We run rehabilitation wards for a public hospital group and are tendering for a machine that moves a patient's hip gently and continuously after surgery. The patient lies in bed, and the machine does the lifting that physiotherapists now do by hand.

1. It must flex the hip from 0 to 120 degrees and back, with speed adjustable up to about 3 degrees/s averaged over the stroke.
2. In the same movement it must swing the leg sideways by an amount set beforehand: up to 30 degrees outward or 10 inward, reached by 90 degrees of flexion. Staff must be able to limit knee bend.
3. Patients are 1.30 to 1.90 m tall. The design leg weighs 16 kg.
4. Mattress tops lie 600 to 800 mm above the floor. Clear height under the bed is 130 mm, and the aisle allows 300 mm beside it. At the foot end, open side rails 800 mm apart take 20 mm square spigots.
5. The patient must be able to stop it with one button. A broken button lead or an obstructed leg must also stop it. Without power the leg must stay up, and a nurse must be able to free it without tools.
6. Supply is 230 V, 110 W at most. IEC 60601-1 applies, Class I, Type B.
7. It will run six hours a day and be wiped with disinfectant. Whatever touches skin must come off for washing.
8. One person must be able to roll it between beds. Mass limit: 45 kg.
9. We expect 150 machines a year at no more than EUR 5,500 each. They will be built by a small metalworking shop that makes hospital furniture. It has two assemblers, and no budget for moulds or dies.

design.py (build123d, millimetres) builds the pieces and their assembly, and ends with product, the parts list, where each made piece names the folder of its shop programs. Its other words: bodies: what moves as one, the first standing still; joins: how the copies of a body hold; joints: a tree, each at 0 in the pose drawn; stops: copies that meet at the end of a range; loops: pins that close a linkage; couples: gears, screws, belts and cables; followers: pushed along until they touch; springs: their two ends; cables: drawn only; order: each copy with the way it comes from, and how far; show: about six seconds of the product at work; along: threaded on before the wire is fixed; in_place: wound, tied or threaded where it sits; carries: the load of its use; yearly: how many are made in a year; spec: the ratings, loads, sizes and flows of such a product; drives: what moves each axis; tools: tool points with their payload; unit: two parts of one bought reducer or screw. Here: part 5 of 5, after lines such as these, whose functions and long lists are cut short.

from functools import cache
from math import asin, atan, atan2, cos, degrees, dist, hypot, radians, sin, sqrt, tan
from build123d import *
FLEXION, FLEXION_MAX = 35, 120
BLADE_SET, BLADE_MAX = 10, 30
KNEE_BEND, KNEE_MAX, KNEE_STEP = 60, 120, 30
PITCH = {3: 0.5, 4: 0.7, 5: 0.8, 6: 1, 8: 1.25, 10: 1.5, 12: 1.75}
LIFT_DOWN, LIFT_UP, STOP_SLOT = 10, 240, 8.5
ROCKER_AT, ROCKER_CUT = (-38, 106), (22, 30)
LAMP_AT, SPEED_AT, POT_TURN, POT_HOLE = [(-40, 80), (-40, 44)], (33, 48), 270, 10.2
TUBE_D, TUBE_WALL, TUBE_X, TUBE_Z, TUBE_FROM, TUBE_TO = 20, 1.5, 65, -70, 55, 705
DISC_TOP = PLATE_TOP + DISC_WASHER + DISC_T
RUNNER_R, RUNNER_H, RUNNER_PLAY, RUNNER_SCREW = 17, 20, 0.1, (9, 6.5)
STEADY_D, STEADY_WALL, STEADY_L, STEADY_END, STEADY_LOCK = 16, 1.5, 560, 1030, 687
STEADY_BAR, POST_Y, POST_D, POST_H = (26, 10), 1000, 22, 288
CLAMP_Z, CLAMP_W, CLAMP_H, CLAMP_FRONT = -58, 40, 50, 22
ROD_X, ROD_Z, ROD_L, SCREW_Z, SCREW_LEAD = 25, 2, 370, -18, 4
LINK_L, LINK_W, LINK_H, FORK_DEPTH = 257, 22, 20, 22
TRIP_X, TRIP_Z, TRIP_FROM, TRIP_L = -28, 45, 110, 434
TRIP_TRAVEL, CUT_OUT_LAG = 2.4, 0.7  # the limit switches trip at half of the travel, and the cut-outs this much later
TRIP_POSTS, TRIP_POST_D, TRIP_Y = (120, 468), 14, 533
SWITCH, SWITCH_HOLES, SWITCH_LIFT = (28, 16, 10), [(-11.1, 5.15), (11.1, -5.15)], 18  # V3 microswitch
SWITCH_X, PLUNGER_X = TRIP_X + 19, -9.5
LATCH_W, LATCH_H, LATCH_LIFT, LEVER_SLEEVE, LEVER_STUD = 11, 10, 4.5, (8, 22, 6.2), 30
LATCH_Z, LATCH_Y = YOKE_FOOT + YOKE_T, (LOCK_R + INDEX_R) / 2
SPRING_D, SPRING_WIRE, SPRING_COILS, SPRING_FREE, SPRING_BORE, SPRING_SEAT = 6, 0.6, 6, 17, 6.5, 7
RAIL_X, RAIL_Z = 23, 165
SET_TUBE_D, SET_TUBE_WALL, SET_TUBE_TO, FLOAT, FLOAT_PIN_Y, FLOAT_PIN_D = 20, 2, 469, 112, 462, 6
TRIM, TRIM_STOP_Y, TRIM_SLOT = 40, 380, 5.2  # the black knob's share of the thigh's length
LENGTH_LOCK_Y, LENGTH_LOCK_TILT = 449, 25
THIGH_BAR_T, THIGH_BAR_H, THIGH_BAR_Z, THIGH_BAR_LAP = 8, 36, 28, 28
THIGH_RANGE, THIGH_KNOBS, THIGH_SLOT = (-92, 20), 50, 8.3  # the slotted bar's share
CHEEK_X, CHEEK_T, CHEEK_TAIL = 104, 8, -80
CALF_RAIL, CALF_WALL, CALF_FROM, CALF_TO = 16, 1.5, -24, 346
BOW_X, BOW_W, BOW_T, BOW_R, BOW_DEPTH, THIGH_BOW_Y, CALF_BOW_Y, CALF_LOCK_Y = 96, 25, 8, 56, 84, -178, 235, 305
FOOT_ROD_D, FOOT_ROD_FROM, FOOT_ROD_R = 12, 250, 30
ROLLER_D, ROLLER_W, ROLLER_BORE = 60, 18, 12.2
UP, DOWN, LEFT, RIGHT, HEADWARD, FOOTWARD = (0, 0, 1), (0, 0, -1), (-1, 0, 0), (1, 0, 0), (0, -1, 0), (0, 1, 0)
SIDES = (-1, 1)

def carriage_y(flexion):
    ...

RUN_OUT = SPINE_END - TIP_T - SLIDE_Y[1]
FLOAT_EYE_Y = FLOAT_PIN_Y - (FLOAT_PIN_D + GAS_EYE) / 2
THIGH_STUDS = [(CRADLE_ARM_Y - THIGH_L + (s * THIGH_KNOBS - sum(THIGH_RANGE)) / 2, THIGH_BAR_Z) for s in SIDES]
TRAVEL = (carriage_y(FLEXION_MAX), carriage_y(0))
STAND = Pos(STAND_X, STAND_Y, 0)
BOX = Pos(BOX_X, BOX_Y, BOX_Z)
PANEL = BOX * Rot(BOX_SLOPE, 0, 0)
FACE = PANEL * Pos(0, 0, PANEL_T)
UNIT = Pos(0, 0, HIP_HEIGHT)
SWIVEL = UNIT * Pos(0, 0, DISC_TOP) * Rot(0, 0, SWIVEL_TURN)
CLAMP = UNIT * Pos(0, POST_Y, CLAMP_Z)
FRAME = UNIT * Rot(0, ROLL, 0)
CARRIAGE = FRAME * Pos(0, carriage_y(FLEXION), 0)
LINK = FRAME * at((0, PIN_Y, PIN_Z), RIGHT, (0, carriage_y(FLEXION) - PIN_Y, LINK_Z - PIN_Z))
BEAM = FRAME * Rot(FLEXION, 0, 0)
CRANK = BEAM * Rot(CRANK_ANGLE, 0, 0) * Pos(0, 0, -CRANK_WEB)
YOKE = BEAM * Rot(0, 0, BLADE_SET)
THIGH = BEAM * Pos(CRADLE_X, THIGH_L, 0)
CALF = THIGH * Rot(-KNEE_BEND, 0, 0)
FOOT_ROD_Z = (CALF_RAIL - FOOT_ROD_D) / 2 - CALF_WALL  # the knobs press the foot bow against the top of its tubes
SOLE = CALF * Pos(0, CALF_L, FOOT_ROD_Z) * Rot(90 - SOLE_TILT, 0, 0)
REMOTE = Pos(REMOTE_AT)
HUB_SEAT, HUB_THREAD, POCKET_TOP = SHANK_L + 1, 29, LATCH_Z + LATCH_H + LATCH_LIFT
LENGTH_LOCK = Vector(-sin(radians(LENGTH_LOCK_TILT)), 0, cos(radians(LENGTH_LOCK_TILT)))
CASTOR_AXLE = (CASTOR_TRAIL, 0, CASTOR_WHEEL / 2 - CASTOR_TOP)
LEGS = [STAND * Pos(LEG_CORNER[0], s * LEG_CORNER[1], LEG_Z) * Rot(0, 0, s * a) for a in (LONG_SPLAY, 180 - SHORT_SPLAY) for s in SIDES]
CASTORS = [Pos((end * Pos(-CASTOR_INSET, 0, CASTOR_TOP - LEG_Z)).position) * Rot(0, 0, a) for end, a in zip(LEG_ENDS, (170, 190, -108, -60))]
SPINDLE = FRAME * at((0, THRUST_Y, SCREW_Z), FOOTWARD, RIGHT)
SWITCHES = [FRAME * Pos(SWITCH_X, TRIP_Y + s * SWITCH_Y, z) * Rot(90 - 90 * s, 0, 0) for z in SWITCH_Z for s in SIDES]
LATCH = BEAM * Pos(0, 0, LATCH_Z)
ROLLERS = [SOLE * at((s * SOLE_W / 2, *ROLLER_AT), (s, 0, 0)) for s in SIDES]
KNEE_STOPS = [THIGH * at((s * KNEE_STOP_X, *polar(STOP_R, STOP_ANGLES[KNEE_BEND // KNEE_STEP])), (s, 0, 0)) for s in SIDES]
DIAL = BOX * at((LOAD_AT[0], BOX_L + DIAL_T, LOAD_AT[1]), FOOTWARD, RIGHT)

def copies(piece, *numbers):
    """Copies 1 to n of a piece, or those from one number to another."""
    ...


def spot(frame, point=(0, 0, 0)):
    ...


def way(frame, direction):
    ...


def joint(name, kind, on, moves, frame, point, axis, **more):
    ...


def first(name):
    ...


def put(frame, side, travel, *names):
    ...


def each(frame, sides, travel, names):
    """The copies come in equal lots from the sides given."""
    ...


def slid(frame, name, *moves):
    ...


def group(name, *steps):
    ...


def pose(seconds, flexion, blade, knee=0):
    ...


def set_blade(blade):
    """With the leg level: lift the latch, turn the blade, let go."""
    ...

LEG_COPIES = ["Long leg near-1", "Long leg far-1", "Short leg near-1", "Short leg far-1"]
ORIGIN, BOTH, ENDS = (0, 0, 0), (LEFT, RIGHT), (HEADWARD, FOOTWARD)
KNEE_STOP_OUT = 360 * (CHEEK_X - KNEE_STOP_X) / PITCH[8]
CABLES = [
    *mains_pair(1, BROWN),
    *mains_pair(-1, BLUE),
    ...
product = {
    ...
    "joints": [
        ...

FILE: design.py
        joint("carriage", "slide", "frame", "carriage", CARRIAGE, (0, 0, ROD_Z), FOOTWARD, range=[y - carriage_y(FLEXION) for y in TRAVEL]),
        joint("screw", "hinge", "frame", "screw", SPINDLE, (0, 0, 10), UP),
        joint("trip", "slide", "frame", "trip rod", FRAME, (TRIP_X, TRIP_POSTS[1], TRIP_Z), FOOTWARD, range=[-TRIP_TRAVEL, TRIP_TRAVEL], holds_by="load"),  # the striker moves it, and the switches' own springs centre it
        *[joint(f"plunger {k + 1}", "slide", "frame", f"plunger {k + 1}", p, (PLUNGER_X, -SWITCH[1] / 2, 0), FOOTWARD, range=[0, TRIP_TRAVEL]) for k, p in enumerate(SWITCHES)],
        # The gas spring's 80 to 100 N just bear the 70 N of slide and cradle, so the leg's own weight draws it in as the leg swings outward.
        joint("float", "slide", "beam", "piston", BEAM, (0, FLOAT_EYE_Y, RAIL_Z), FOOTWARD, range=[-FLOAT, 0], holds_by=["Float cylinder-1", "Float piston-1"]),
        # As the leg swings inward it lifts the set tube's pin off the gas spring's rod.
        joint("run-out", "slide", "piston", "set tube", BEAM, (0, FLOAT_EYE_Y, RAIL_Z), FOOTWARD, range=[0, RUN_OUT], holds_by="load"),
        # Thigh bar and trim together set thighs of 318 to 470, and take nothing from the float.
        joint("thigh trim", "slide", "set tube", "slide", BEAM, (0, LENGTH_LOCK_Y, RAIL_Z), FOOTWARD, range=[-TRIM, 0], holds_by=["Length knob-1", "Set tube-1"]),
        joint("thigh length", "slide", "slide", "cradle", THIGH, (-CHEEK_X - CHEEK_T - THIGH_BAR_T / 2, *THIGH_STUDS[0]), FOOTWARD, range=list(THIGH_RANGE), holds_by=["Thigh knob-1", "Thigh bar-1"]),
        *[joint(f"knee stop {k + 1}", "screw", "cradle", f"knee stop {k + 1}", p, ORIGIN, UP, pitch=PITCH[8], range=[0, KNEE_STOP_OUT], comes_out=True) for k, p in enumerate(KNEE_STOPS)],
        joint("knee", "hinge", "cradle", "calf", THIGH, ORIGIN, RIGHT, range=[KNEE_BEND - KNEE_MAX, KNEE_BEND], after={"knee stop 1": KNEE_STOP_OUT, "knee stop 2": KNEE_STOP_OUT}, holds_by="load"),
        joint("calf length", "slide", "calf", "foot", CALF, (0, CALF_LOCK_Y, FOOT_ROD_Z), FOOTWARD, range=[-157, CALF_TO - FOOT_ROD_FROM], comes_out=True, holds_by=["Calf knob-1", "Foot bow-1"]),
        *[joint(f"roller {k + 1}", "hinge", "foot", f"roller {k + 1}", p, (0, 0, ROLLER_W / 2), UP) for k, p in enumerate(ROLLERS)],
        # The cradle is raised before the steadying frame is pushed in under it.
        joint("steady", "slide", "lift", "steady", UNIT, (0, STEADY_LOCK, TUBE_Z), FOOTWARD, range=[TUBE_TO - POST_Y + STEADY_BAR[0] / 2, TUBE_TO - STEADY_END + STEADY_L], after={"flexion": 30, "blade": 0}, comes_out=True, holds_by=["Steady knob-1", "Steady tube-1"]),
        joint("bar height", "slide", "steady", "foot bar", CLAMP, ORIGIN, UP, range=[TUBE_Z + STEADY_BAR[1] / 2 - CLAMP_Z, POST_H], comes_out=True, holds_by=["Post knob-1", "Post-1"]),
        *[joint(f"fork {k + 1}", "hinge", "stand", f"fork {k + 1}", p, (0, 0, -8), UP) for k, p in enumerate(CASTORS)],
        *[joint(f"wheel {k + 1}", "hinge", f"fork {k + 1}", f"wheel {k + 1}", p, CASTOR_AXLE, FOOTWARD) for k, p in enumerate(CASTORS)],
        joint("speed", "hinge", "stand", "speed knob", FACE, (*SPEED_AT, 0), UP, range=[-POT_TURN / 2, POT_TURN / 2], holds_by=["Speed pot-1", "Speed shaft-1"]),
        joint("load", "hinge", "stand", "load knob", DIAL, ORIGIN, UP, range=[-POT_TURN / 2, POT_TURN / 2], holds_by=["Load pot-1", "Load shaft-1"]),
        joint("mains", "hinge", "stand", "rocker", FACE, (*ROCKER_AT, 0), RIGHT, range=[0, 14], holds_by=["Mains switch-1", "Mains rocker-1"]),
        joint("button", "slide", "stand", "button", REMOTE, (0, 0, 96), UP, range=[-2, 0], holds_by=["Remote-1", "Remote button-1"]),  # only its lead ties the remote to the stand
    ],
    "loops": [
        {"between": ["link", "carriage"], "at": spot(LINK, (LINK_L, 0, 0)), "axis": way(LINK, UP)},
        {"between": ["yoke", "swivel"], "at": spot(SWIVEL, (RUNNER_R, 0, -DISC_TOP)), "axis": way(SWIVEL, RIGHT)},  # between its runners the blade can only turn in its own plane
    ],
    "couples": [{"follows": "screw", "drive": "carriage", "ratio": -360 / SCREW_LEAD, "between": ["Lead screw-1", "Lead nut-1"], "unit": True}],
    "followers": [{"joint": f"plunger {k + 1}", "between": [plunger, "Flag-1"], "toward": -1} for k, plunger in enumerate(copies("Switch plunger", 2) + copies("Cut-out plunger", 2))],
    "stops": [
        *[{"joint": "height", "at": z, "between": ["Inner column-1", "Lift stop-1"]} for z in (-LIFT_DOWN, LIFT_UP)],
        *[{"joint": "blade", "at": s * BLADE_MAX - BLADE_SET, "between": ["Yoke-1", "Lever sleeve-1"]} for s in SIDES],
        *[{"joint": "knee", "at": a, "between": ["Calf rail-1", "Knee end stop-1"]} for a in (KNEE_BEND - KNEE_MAX, KNEE_BEND)],
        *[{"joint": "trip", "at": s * TRIP_TRAVEL, "between": ["Flag-1", switch]} for s, switch in zip(SIDES, copies("Limit switch", 2))],
        {"joint": "latch", "at": 0, "between": ["Latch-1", "Quadrant-1"]},
        {"joint": "latch", "at": LATCH_LIFT, "between": ["Latch-1", "Hub-1"]},
        *[{"joint": "thigh length", "at": y, "between": ["Thigh bar-1", knob]} for y, knob in zip(THIGH_RANGE, copies("Thigh knob", 2))],
        *[{"joint": "thigh trim", "at": y, "between": ["Trim stop-1", "Set tube-1"]} for y in (-TRIM, 0)],
        {"joint": "run-out", "at": 0, "between": ["Float pin-1", "Float piston-1"]},
        {"joint": "run-out", "at": RUN_OUT, "between": ["Set tube plug-1", "Tip block-1"]},
        {"joint": "float", "at": -FLOAT, "between": ["Set tube-1", "Root block-1"]},
    ],
    "springs": [{"copy": "Latch spring-1", "from": ["latch", spot(LATCH, (0, LATCH_Y, LATCH_H - SPRING_SEAT))], "to": ["beam", spot(BEAM, (0, LATCH_Y, POCKET_TOP))]}],
    # The peak is the most that the board's load trip lets through, from 5 to 30 degrees. Of the motor's 3.5 A, 0.25 turn the drive idle.
    "drives": [{"joint": "flexion", "by": ["Gearmotor-1", "Motor shaft-1"], "rated": 150, "peak": 185, "speed": 3}],
    "tools": [{"on": "Knee pad-1", "at": spot(THIGH, (0, -15, 0)), "payload_kg": 16}],
    "carries": [{"on": ["Thigh bow-1"], "newtons": 100}, {"on": ["Calf bow-1"], "newtons": 60}],
    "cables": CABLES,
    "order": [
        first("Inner cross tube-1"),
        put(STAND, LEFT, 60, "Column-1"),
        put(STAND, LEFT, 60, "Outer cross tube-1"),
        *each(STAND, 2 * ENDS, 60, LEG_COPIES),
        put(STAND, UP, 420, "Foot disc-1"),
        put(STAND, DOWN, 30, *copies("Castor nut", 4)),
        put(STAND, LEFT, 30, "Lever pad-1"),
        put(STAND, HEADWARD, 30, "Column nut-1"),
        put(STAND, HEADWARD, 30, *copies("Shelf stud", 2)),
        *[put(leg, RIGHT, 30, plug) for leg, plug in zip(LEGS, copies("Leg plug", 4))],
        *[put(STAND, DOWN, 30, f"Castor stem-{k}", f"Castor fork-{k}", f"Castor wheel-{k}") for k in range(1, 5)],
        group(
            "arm",
            first("Inner column-1"),
            put(STAND, UP, 40, "Arm-1"),
            put(STAND, DOWN, 490, "Lift cylinder-1", "Lift piston-1"),
            put(STAND, HEADWARD, 35, "Upper strut sleeve-1"),
            put(STAND, HEADWARD, 10, "Strut washer-1"),
            put(STAND, HEADWARD, 50, "Upper strut bolt-1"),
            put(STAND, FOOTWARD, 15, "Strut nut-2"),
        ),
        put(STAND, UP, 420, "@arm"),
        put(STAND, HEADWARD, 40, "Lower strut sleeve-1"),
        put(STAND, HEADWARD, 50, "Lower strut bolt-1"),
        put(STAND, FOOTWARD, 15, "Strut nut-1"),
        put(STAND, HEADWARD, 30, "Lift stop-1"),
        put(STAND, LEFT, 30, "Column lever-1"),
        group("shelf", first("Shelf bracket-1"), put(STAND, UP, 20, "Rear hanger-1", "Front hanger-1"), put(STAND, UP, 40, "Shelf-1")),
        put(STAND, HEADWARD, 30, "@shelf"),
        put(STAND, HEADWARD, 15, *copies("Shelf nut", 2)),
        group(
            "base",
            first("Nose plate-1"),
            *each(UNIT, BOTH, 30, copies("Base tube", 2)),
            put(UNIT, DOWN, 30, *copies("Cross plate", 2)),
            put(UNIT, UP, 20, *copies("Tube nut", 2)),
            put(UNIT, HEADWARD, 20, *copies("Tube plug", 2)),
            *each(UNIT, BOTH, 20, copies("Guard nut", 4)),
            put(UNIT, DOWN, 20, "Swivel bush-1"),
            put(UNIT, UP, 20, "Thrust washer-1"),
            put(UNIT, UP, 30, "Swivel-1"),
            put(UNIT, DOWN, 10, "Swivel washer-1"),
            put(UNIT, DOWN, 20, "Swivel screw-1"),
            put(UNIT, UP, 20, *copies("Runner", 2)),
            put(UNIT, UP, 30, *copies("Runner screw", 4)),
            group(
                "frame",
                first("Channel-1"),
                put(FRAME, UP, 10, "Travel sensor-1"),
                group(
                    "head",
                    first("Head-1"),
                    *each(FRAME, BOTH, 20, copies("Lug", 2)),
                    *each(FRAME, BOTH[::-1], 20, copies("Lug bush", 2)),
                    put(FRAME, FOOTWARD, 20, "Journal bush-1"),
                    put(FRAME, HEADWARD, 30, "Roll pivot-1"),
                ),
                put(FRAME, HEADWARD, 30, "@head"),
                put(FRAME, DOWN, 20, *copies("Frame pin", 2)),
                put(FRAME, DOWN, 20, *copies("Channel screw", 2)),
                group(
                    "spindle",
                    first("Thrust block-1"),
                    put(FRAME, HEADWARD, 30, "Bearing outer ring-2", "Bearing inner ring-2"),
                    put(FRAME, HEADWARD, 30, "Bearing outer ring-1", "Bearing inner ring-1"),
                    put(FRAME, HEADWARD, 20, "Retainer-1"),
                    put(FRAME, HEADWARD, 20, *copies("Retainer screw", 3)),
                    put(FRAME, HEADWARD, 20, "Bearing spacer-1"),
                    put(FRAME, HEADWARD, 60, "Lead screw-1"),
                    put(FRAME, FOOTWARD, 40, "Bearing spacer-2"),
                    put(FRAME, FOOTWARD, 40, "Bearing nut-1"),
                    put(FRAME, HEADWARD, 300, "Lead nut-1"),
                    group("carriage", first("Carriage-1"), *each(FRAME, ENDS, 30, copies("Carriage bush", 4)), put(FRAME, RIGHT, 20, "Fin bush-1"), put(FRAME, DOWN, 20, "Wiper-1")),
                    put(FRAME, HEADWARD, 260, "@carriage"),
                    put(FRAME, FOOTWARD, 25, *copies("Nut screw", 2)),
                    put(FRAME, FOOTWARD, 30, "Coupling-1"),
                    put(FRAME, UP, 15, "Coupling screw-1"),
                ),
                slid(FRAME, "@spindle", (0, 16, 0), (0, 0, 90)),
                put(FRAME, DOWN, 20, *copies("Frame pin", 3, 4)),
                put(FRAME, DOWN, 20, *copies("Channel screw", 3, 4)),
                put(FRAME, HEADWARD, 390, *copies("Guide rod", 2)),
                put(FRAME, UP, 20, *copies("Rod set screw", 2)),
                group("motor", first("Motor plate-1"), put(FRAME, FOOTWARD, 40, "Gearmotor-1", "Motor shaft-1"), put(FRAME, HEADWARD, 25, *copies("Motor screw", 4))),
                slid(FRAME, "@motor", (0, 20, 0), (0, 0, 90)),
                put(FRAME, DOWN, 20, *copies("Frame pin", 7, 8)),
                put(FRAME, DOWN, 20, *copies("Channel screw", 7, 8)),
                put(FRAME, UP, 15, "Coupling screw-2"),
                group("tail", first("Tail-1"), put(FRAME, FOOTWARD, 30, "Roll pivot-2")),
                put(FRAME, FOOTWARD, 30, "@tail"),
                put(FRAME, DOWN, 20, *copies("Frame pin", 5, 6)),
                put(FRAME, DOWN, 20, *copies("Channel screw", 5, 6)),
                *each(FRAME, BOTH, 20, copies("Side screw", 4)),
                group(
                    "deck",
                    first("Deck-1"),
                    put(FRAME, DOWN, 30, *copies("Deck nut", 4), *copies("Junction standoff", 4), "Earth stud-3"),
                    put(FRAME, UP, 15, "Scale-1", "Grommet-1", "Earth lug-3"),
                    put(FRAME, UP, 15, "Earth nut-3"),
                    put(FRAME, UP, 20, *copies("Trip post", 2), *copies("Hood post", 3), "Junction board-1"),
                    put(FRAME, DOWN, 20, *copies("Post screw", 5)),
                    put(FRAME, UP, 20, *copies("Junction screw", 4)),
                    put(FRAME, UP, 30, *copies("Switch spacer", 4)),
                    *[put(FRAME, UP, 30, f"Limit switch-{k}", f"Switch plunger-{k}") for k in (1, 2)],
                    *[put(FRAME, UP, 30, f"Cut-out switch-{k}", f"Cut-out plunger-{k}") for k in (1, 2)],
                    put(FRAME, UP, 50, *copies("Switch screw", 4)),
                    put(FRAME, LEFT, 30, "Flag-1"),
                    put(FRAME, HEADWARD, 440, "Trip rod-1"),
                    {"put": ["Extension cursor-1", "Striker-1", "Flexion cursor-1"], "along": "Trip rod-1"},
                    put(FRAME, UP, 20, "Flag screw-1", *copies("Cursor screw", 2), *copies("Cursor stop", 2)),
                ),
                put(FRAME, UP, 70, "@deck"),
                put(FRAME, UP, 20, *copies("Deck screw", 6)),
                put(FRAME, RIGHT, 30, *copies("Striker screw", 2)),
                group("hood", first("Hood-1"), put(FRAME, FOOTWARD, 20, "Gland-1"), put(FRAME, HEADWARD, 15, "Gland nut-1"), put(FRAME, RIGHT, 15, *copies("Hood plug", 2))),
                put(FRAME, UP, 60, "@hood"),
                put(FRAME, UP, 20, *copies("Hood screw", 2), "Hood thumb screw-1"),
                group(
                    "crank",
                    first("Crank-1"),
                    put(BEAM, DOWN, 30, "Hub-1"),
                    put(CRANK, DOWN, 30, "Crank lug-1"),
                    put(BEAM, FOOTWARD, 30, "Spine-1"),
                    put(BEAM, RIGHT, 20, "Link bush-1"),
                    group("yoke", first("Yoke-1"), put(YOKE, FOOTWARD, 30, "Quadrant-1"), put(YOKE, HEADWARD, 60, "Blade-1")),
                    put(BEAM, LEFT, 15, "Vent screw-2"),
                    group("latch", first("Latch-1"), put(BEAM, UP, 20, "Latch spring-1")),
                    put(BEAM, DOWN, 25, "@latch"),
                    put(YOKE, HEADWARD, 80, "@yoke"),
                    put(BEAM, UP, 40, "Blade pin-1"),
                    put(YOKE, LEFT, 20, "Blade clip-1"),
                    put(BEAM, DOWN, 20, "Index pin-1"),  # through a hole of the quadrant, until it meets the pocket's roof
                    put(BEAM, UP, 25, "Lever sleeve-1"),
                    put(BEAM, UP, 35, "Lever stud-1", "Blade lever-1"),  # a key turns the stud in, while the handle stands clear of the crank
                    put(BEAM, DOWN, 15, "Side stop-1"),
                ),
                put(FRAME, HEADWARD, 80, "@crank"),
                *each(FRAME, BOTH, 40, copies("Hip pivot", 2)),
                *each(FRAME, BOTH, 45, copies("Pivot screw", 2)),
                put(LINK, FOOTWARD, 30, "Link-1"),
                *each(FRAME, BOTH, 30, copies("Link pin", 2)),
                put(LINK, LEFT, 20, *copies("Link clip", 2)),
                *[group(f"support {k}", first(f"Support-{k}"), put(UNIT, side, 20, f"Support bush-{k}")) for k, side in ((1, FOOTWARD), (2, HEADWARD))],
                slid(UNIT, "@support 1", (0, -14, 0), (0, 0, -80)),
                put(UNIT, FOOTWARD, 20, "@support 2"),
            ),
            put(UNIT, UP, 80, "@frame"),
            put(UNIT, DOWN, 30, *copies("Support screw", 4)),
            put(UNIT, DOWN, 150, "Guard-1"),
            *each(UNIT, BOTH, 10, copies("Guard washer", 4)),
            *each(UNIT, BOTH, 25, copies("Guard screw", 4)),
            put(UNIT, DOWN, 20, *copies("Floor spacer", 3)),
            put(UNIT, DOWN, 20, "Guard floor-1"),
            put(UNIT, DOWN, 10, *copies("Floor washer", 3)),
            put(UNIT, DOWN, 30, *copies("Floor screw", 3)),
        ),
        put(UNIT, UP, 40, "@base"),
        put(UNIT, RIGHT, 20, "Arm end plug-1"),
        put(UNIT, DOWN, 30, *copies("Safety washer", 2)),
        put(UNIT, DOWN, 40, *copies("Arm bolt", 2)),
        group("steady", first("Steady bar-1"), *each(UNIT, BOTH, 20, copies("Steady tube", 2)), put(UNIT, UP, 20, "Post-1"), put(UNIT, FOOTWARD, 20, *copies("Steady plug", 2)), put(UNIT, UP, 20, "Post plug-1")),
        put(UNIT, FOOTWARD, 250, "@steady"),
        put(UNIT, UP, 20, *copies("Steady knob", 2)),
        put(UNIT, UP, 300, "Bar clamp-1"),
        put(UNIT, HEADWARD, 20, "Post knob-1"),
        group("foot bar", first("Foot bar-1"), *each(UNIT, BOTH, 20, copies("Upright", 2)), put(UNIT, HEADWARD, 20, *copies("Spigot", 2)), put(UNIT, HEADWARD, 20, *copies("Spigot plug", 2)), *each(UNIT, (UP, DOWN), 20, copies("Upright plug", 4)), put(UNIT, HEADWARD, 15, "Vent nut-1"), put(UNIT, HEADWARD, 15, "Vent screw-1")),
        put(UNIT, FOOTWARD, 40, "@foot bar"),
        put(UNIT, UP, 25, "Bar knob-1"),
        put(BEAM, UP, 50, "Root block-1"),
        put(BEAM, DOWN, 45, *copies("Block screw", 2)),
        put(BEAM, FOOTWARD, 40, *copies("Rail", 2)),
        *each(BEAM, BOTH, 20, copies("Rail set screw", 2)),
        put(BEAM, DOWN, 45, "Beam cover-1"),
        put(BEAM, DOWN, 15, *copies("Beam cover screw", 2)),
        group("float", first("Set tube-1"), put(BEAM, RIGHT, 25, "Float pin-1"), put(BEAM, HEADWARD, 200, "Float cylinder-1", "Float piston-1")),
        put(BEAM, FOOTWARD, 40, "@float"),
        put(BEAM, UP, 40, "Spring knob-1"),
        group(
            "slide",
            first("Slide block-1"),
            *each(BEAM, 2 * ENDS, 65, copies("Ball bush", 8)),
            *each(BEAM, BOTH, 20, copies("Side plate", 2)),
            *each(BEAM, BOTH, 20, copies("Slide screw", 6)),
        ),
        put(BEAM, FOOTWARD, 170, "@slide"),
        put(BEAM, FOOTWARD, 10, "Set tube plug-1"),
        put(BEAM, FOOTWARD, 30, "Tip block-1"),
        put(BEAM, DOWN, 45, *copies("Block screw", 3, 4)),
        put(BEAM, FOOTWARD, 20, "Spine plug-1"),
        put(BEAM, UP, 20, "Trim stop-1"),
        put(BEAM, LENGTH_LOCK, 25, "Length knob-1"),
        group("cradle arm", first("Cross arm-1"), put(BEAM, UP, 30, "Arm sleeve-1"), put(BEAM, DOWN, 30, "Drop arm-1"), put(BEAM, RIGHT, 20, "Thigh bar-1"), *each(BEAM, (LEFT, DOWN), 20, copies("Arm plug", 2))),
        put(BEAM, RIGHT, 95, "@cradle arm"),
        put(BEAM, UP, 40, "Arm knob-1"),
        group(
            "cradle",
            first("Thigh bow-1"),
            put(THIGH, UP, 20, *copies("Thigh rail", 2)),
            *each(THIGH, BOTH, 20, copies("Cheek", 2)),
            *each(THIGH, BOTH, 25, copies("Knee end stop", 2)),
            put(THIGH, HEADWARD, 20, *copies("Rail cap", 2)),
            group("calf", first("Calf bow-1"), put(CALF, UP, 20, *copies("Calf rail", 2)), put(CALF, DOWN, 20, *copies("Calf nut", 2)), *each(CALF, BOTH, 25, copies("Knee bush", 2)), put(CALF, HEADWARD, 20, *copies("Calf plug", 2))),
            put(CALF, FOOTWARD, 100, "@calf"),
            *each(THIGH, BOTH, 30, copies("Knee pin", 2)),
            put(THIGH, HEADWARD, 20, *copies("Knee clip", 2)),
            *each(THIGH, BOTH, 25, copies("Knee stop", 2)),
            group(
                "foot",
                first("Foot bow-1"),
                put(SOLE, UP, 70, "Sole plate-1"),
                *each(SOLE, BOTH, 10, copies("Roller washer", 2)),
                *each(SOLE, BOTH, 10, copies("Roller sleeve", 2)),
                *each(SOLE, BOTH, 25, copies("Roller", 2)),
                *each(SOLE, BOTH, 10, copies("Roller washer", 3, 4)),
                *each(SOLE, BOTH, 40, copies("Roller bolt", 2)),
                *each(SOLE, BOTH[::-1], 15, copies("Roller nut", 2)),
                group("boot", first("Sole pad-1"), put(SOLE, UP, 20, "Sole binding-1", "Instep strap-1", "Heel cup-1")),
                put(SOLE, UP, 20, "@boot"),
            ),
            put(CALF, FOOTWARD, 110, "@foot"),
            put(CALF, DOWN, 20, *copies("Calf knob", 2)),
            put(THIGH, UP, 100, "Thigh pad-1"),
            put(THIGH, UP, 100, *copies("Thigh binding", 2)),
            put(THIGH, RIGHT, 20, "Thigh flap-1"),
            put(THIGH, RIGHT, 60, "Flap binding-1"),
            put(CALF, UP, 100, "Knee pad-1", "Calf pad-1"),
            put(CALF, UP, 100, *copies("Calf binding", 4)),
            *each(CALF, BOTH, 20, copies("Side pad", 2)),
            put(CALF, UP, 20, *copies("Side binding", 2)),
        ),
        put(BEAM, RIGHT, 40, "@cradle"),
        put(BEAM, LEFT, 25, *copies("Thigh knob", 2)),
        group(
            "box",
            first("Chassis-1"),
            put(BOX, DOWN, 20, *copies("Board standoff", 4), "Earth stud-1"),
            put(BOX, UP, 20, "Earth lug-1"),
            put(BOX, UP, 20, "Earth nut-1"),
            put(BOX, FOOTWARD, 30, "Mains inlet-1", "Drive socket-1", "Remote socket-1"),
            put(BOX, FOOTWARD, 15, *copies("Inlet screw", 2)),
            put(BOX, HEADWARD, 20, *copies("Socket nut", 2), *copies("Inlet nut", 2)),
            put(BOX, HEADWARD, 25, "Load pot-1", "Load shaft-1"),
            put(BOX, FOOTWARD, 20, "Load dial-1"),
            put(BOX, FOOTWARD, 20, "Pot nut-2"),
            put(BOX, FOOTWARD, 20, "Load knob-1", "Knob cap-2"),
            put(BOX, UP, 20, "Transformer-1", "Board-1"),
            put(BOX, DOWN, 60, "Transformer bolt-1"),
            put(BOX, UP, 20, "Transformer washer-1", *copies("Board screw", 4)),
            put(BOX, UP, 20, "Transformer nut-1"),
            group(
                "cover",
                first("Box cover-1"),
                put(BOX, UP, 15, *copies("Cover nut", 4), "Earth stud-4"),
                put(BOX, DOWN, 15, "Earth lug-4"),
                put(BOX, DOWN, 15, "Earth nut-4"),
                group(
                    "panel",
                    first("Panel-1"),
                    put(PANEL, UP, 15, "Earth stud-2"),
                    put(PANEL, DOWN, 15, "Earth lug-2"),
                    put(PANEL, DOWN, 15, "Earth nut-2"),
                    put(PANEL, UP, 35, "Mains switch-1", "Mains rocker-1"),
                    put(PANEL, UP, 20, *copies("Lamp", 2)),
                    put(PANEL, DOWN, 20, *copies("Lamp nut", 2)),
                    put(PANEL, DOWN, 25, "Speed pot-1", "Speed shaft-1"),
                    put(PANEL, UP, 20, "Pot nut-1"),
                    put(PANEL, UP, 20, "Speed knob-1", "Knob cap-1"),
                ),
                put(PANEL, UP, 35, "@panel"),
                put(PANEL, UP, 10, *copies("Handle", 2)),
                put(PANEL, DOWN, 120, *copies("Handle screw", 4)),
            ),
            put(BOX, UP, 90, "@cover"),
            put(BOX, DOWN, 10, *copies("Box foot", 4)),
            put(BOX, DOWN, 25, *copies("Foot screw", 4)),
        ),
        put(BOX, UP, 30, "@box"),
        put(BOX, LEFT, 10, "Shelf screw-1"),
        put(BOX, FOOTWARD, 20, "Drive plug-1", "Remote plug-1"),
        {"put": copies("Cable tie", 2), "in_place": "tied"},
        put(REMOTE, UP, 20, "Remote-1", "Remote button-1"),
    ],
    "show": [
        pose(1, 0, BLADE_SET),
        *set_blade(0),
        pose(1.5, FLEXION_MAX, 0, KNEE_BEND),
        pose(1.2, 0, 0),
        *set_blade(-BLADE_MAX),
        pose(1.5, 90, -BLADE_MAX, KNEE_BEND),
        pose(1.2, 0, -BLADE_MAX),
        *set_blade(BLADE_SET),
        pose(0.6, FLEXION, BLADE_SET, KNEE_BEND),
    ],
    "spec": {
        "size": [1100, 1200, 1100],
        "grams": 34000,
        "volts": 230,
        "watts": 110,
        "work": [{"drive": "carriage", "by": "motor", "out": "flexion", "travel": FLEXION_MAX, "newtons": 120000, "rated": 2550}],
        "loads": [{"joint": "blade", "newton_metres": 90}],
    },
}
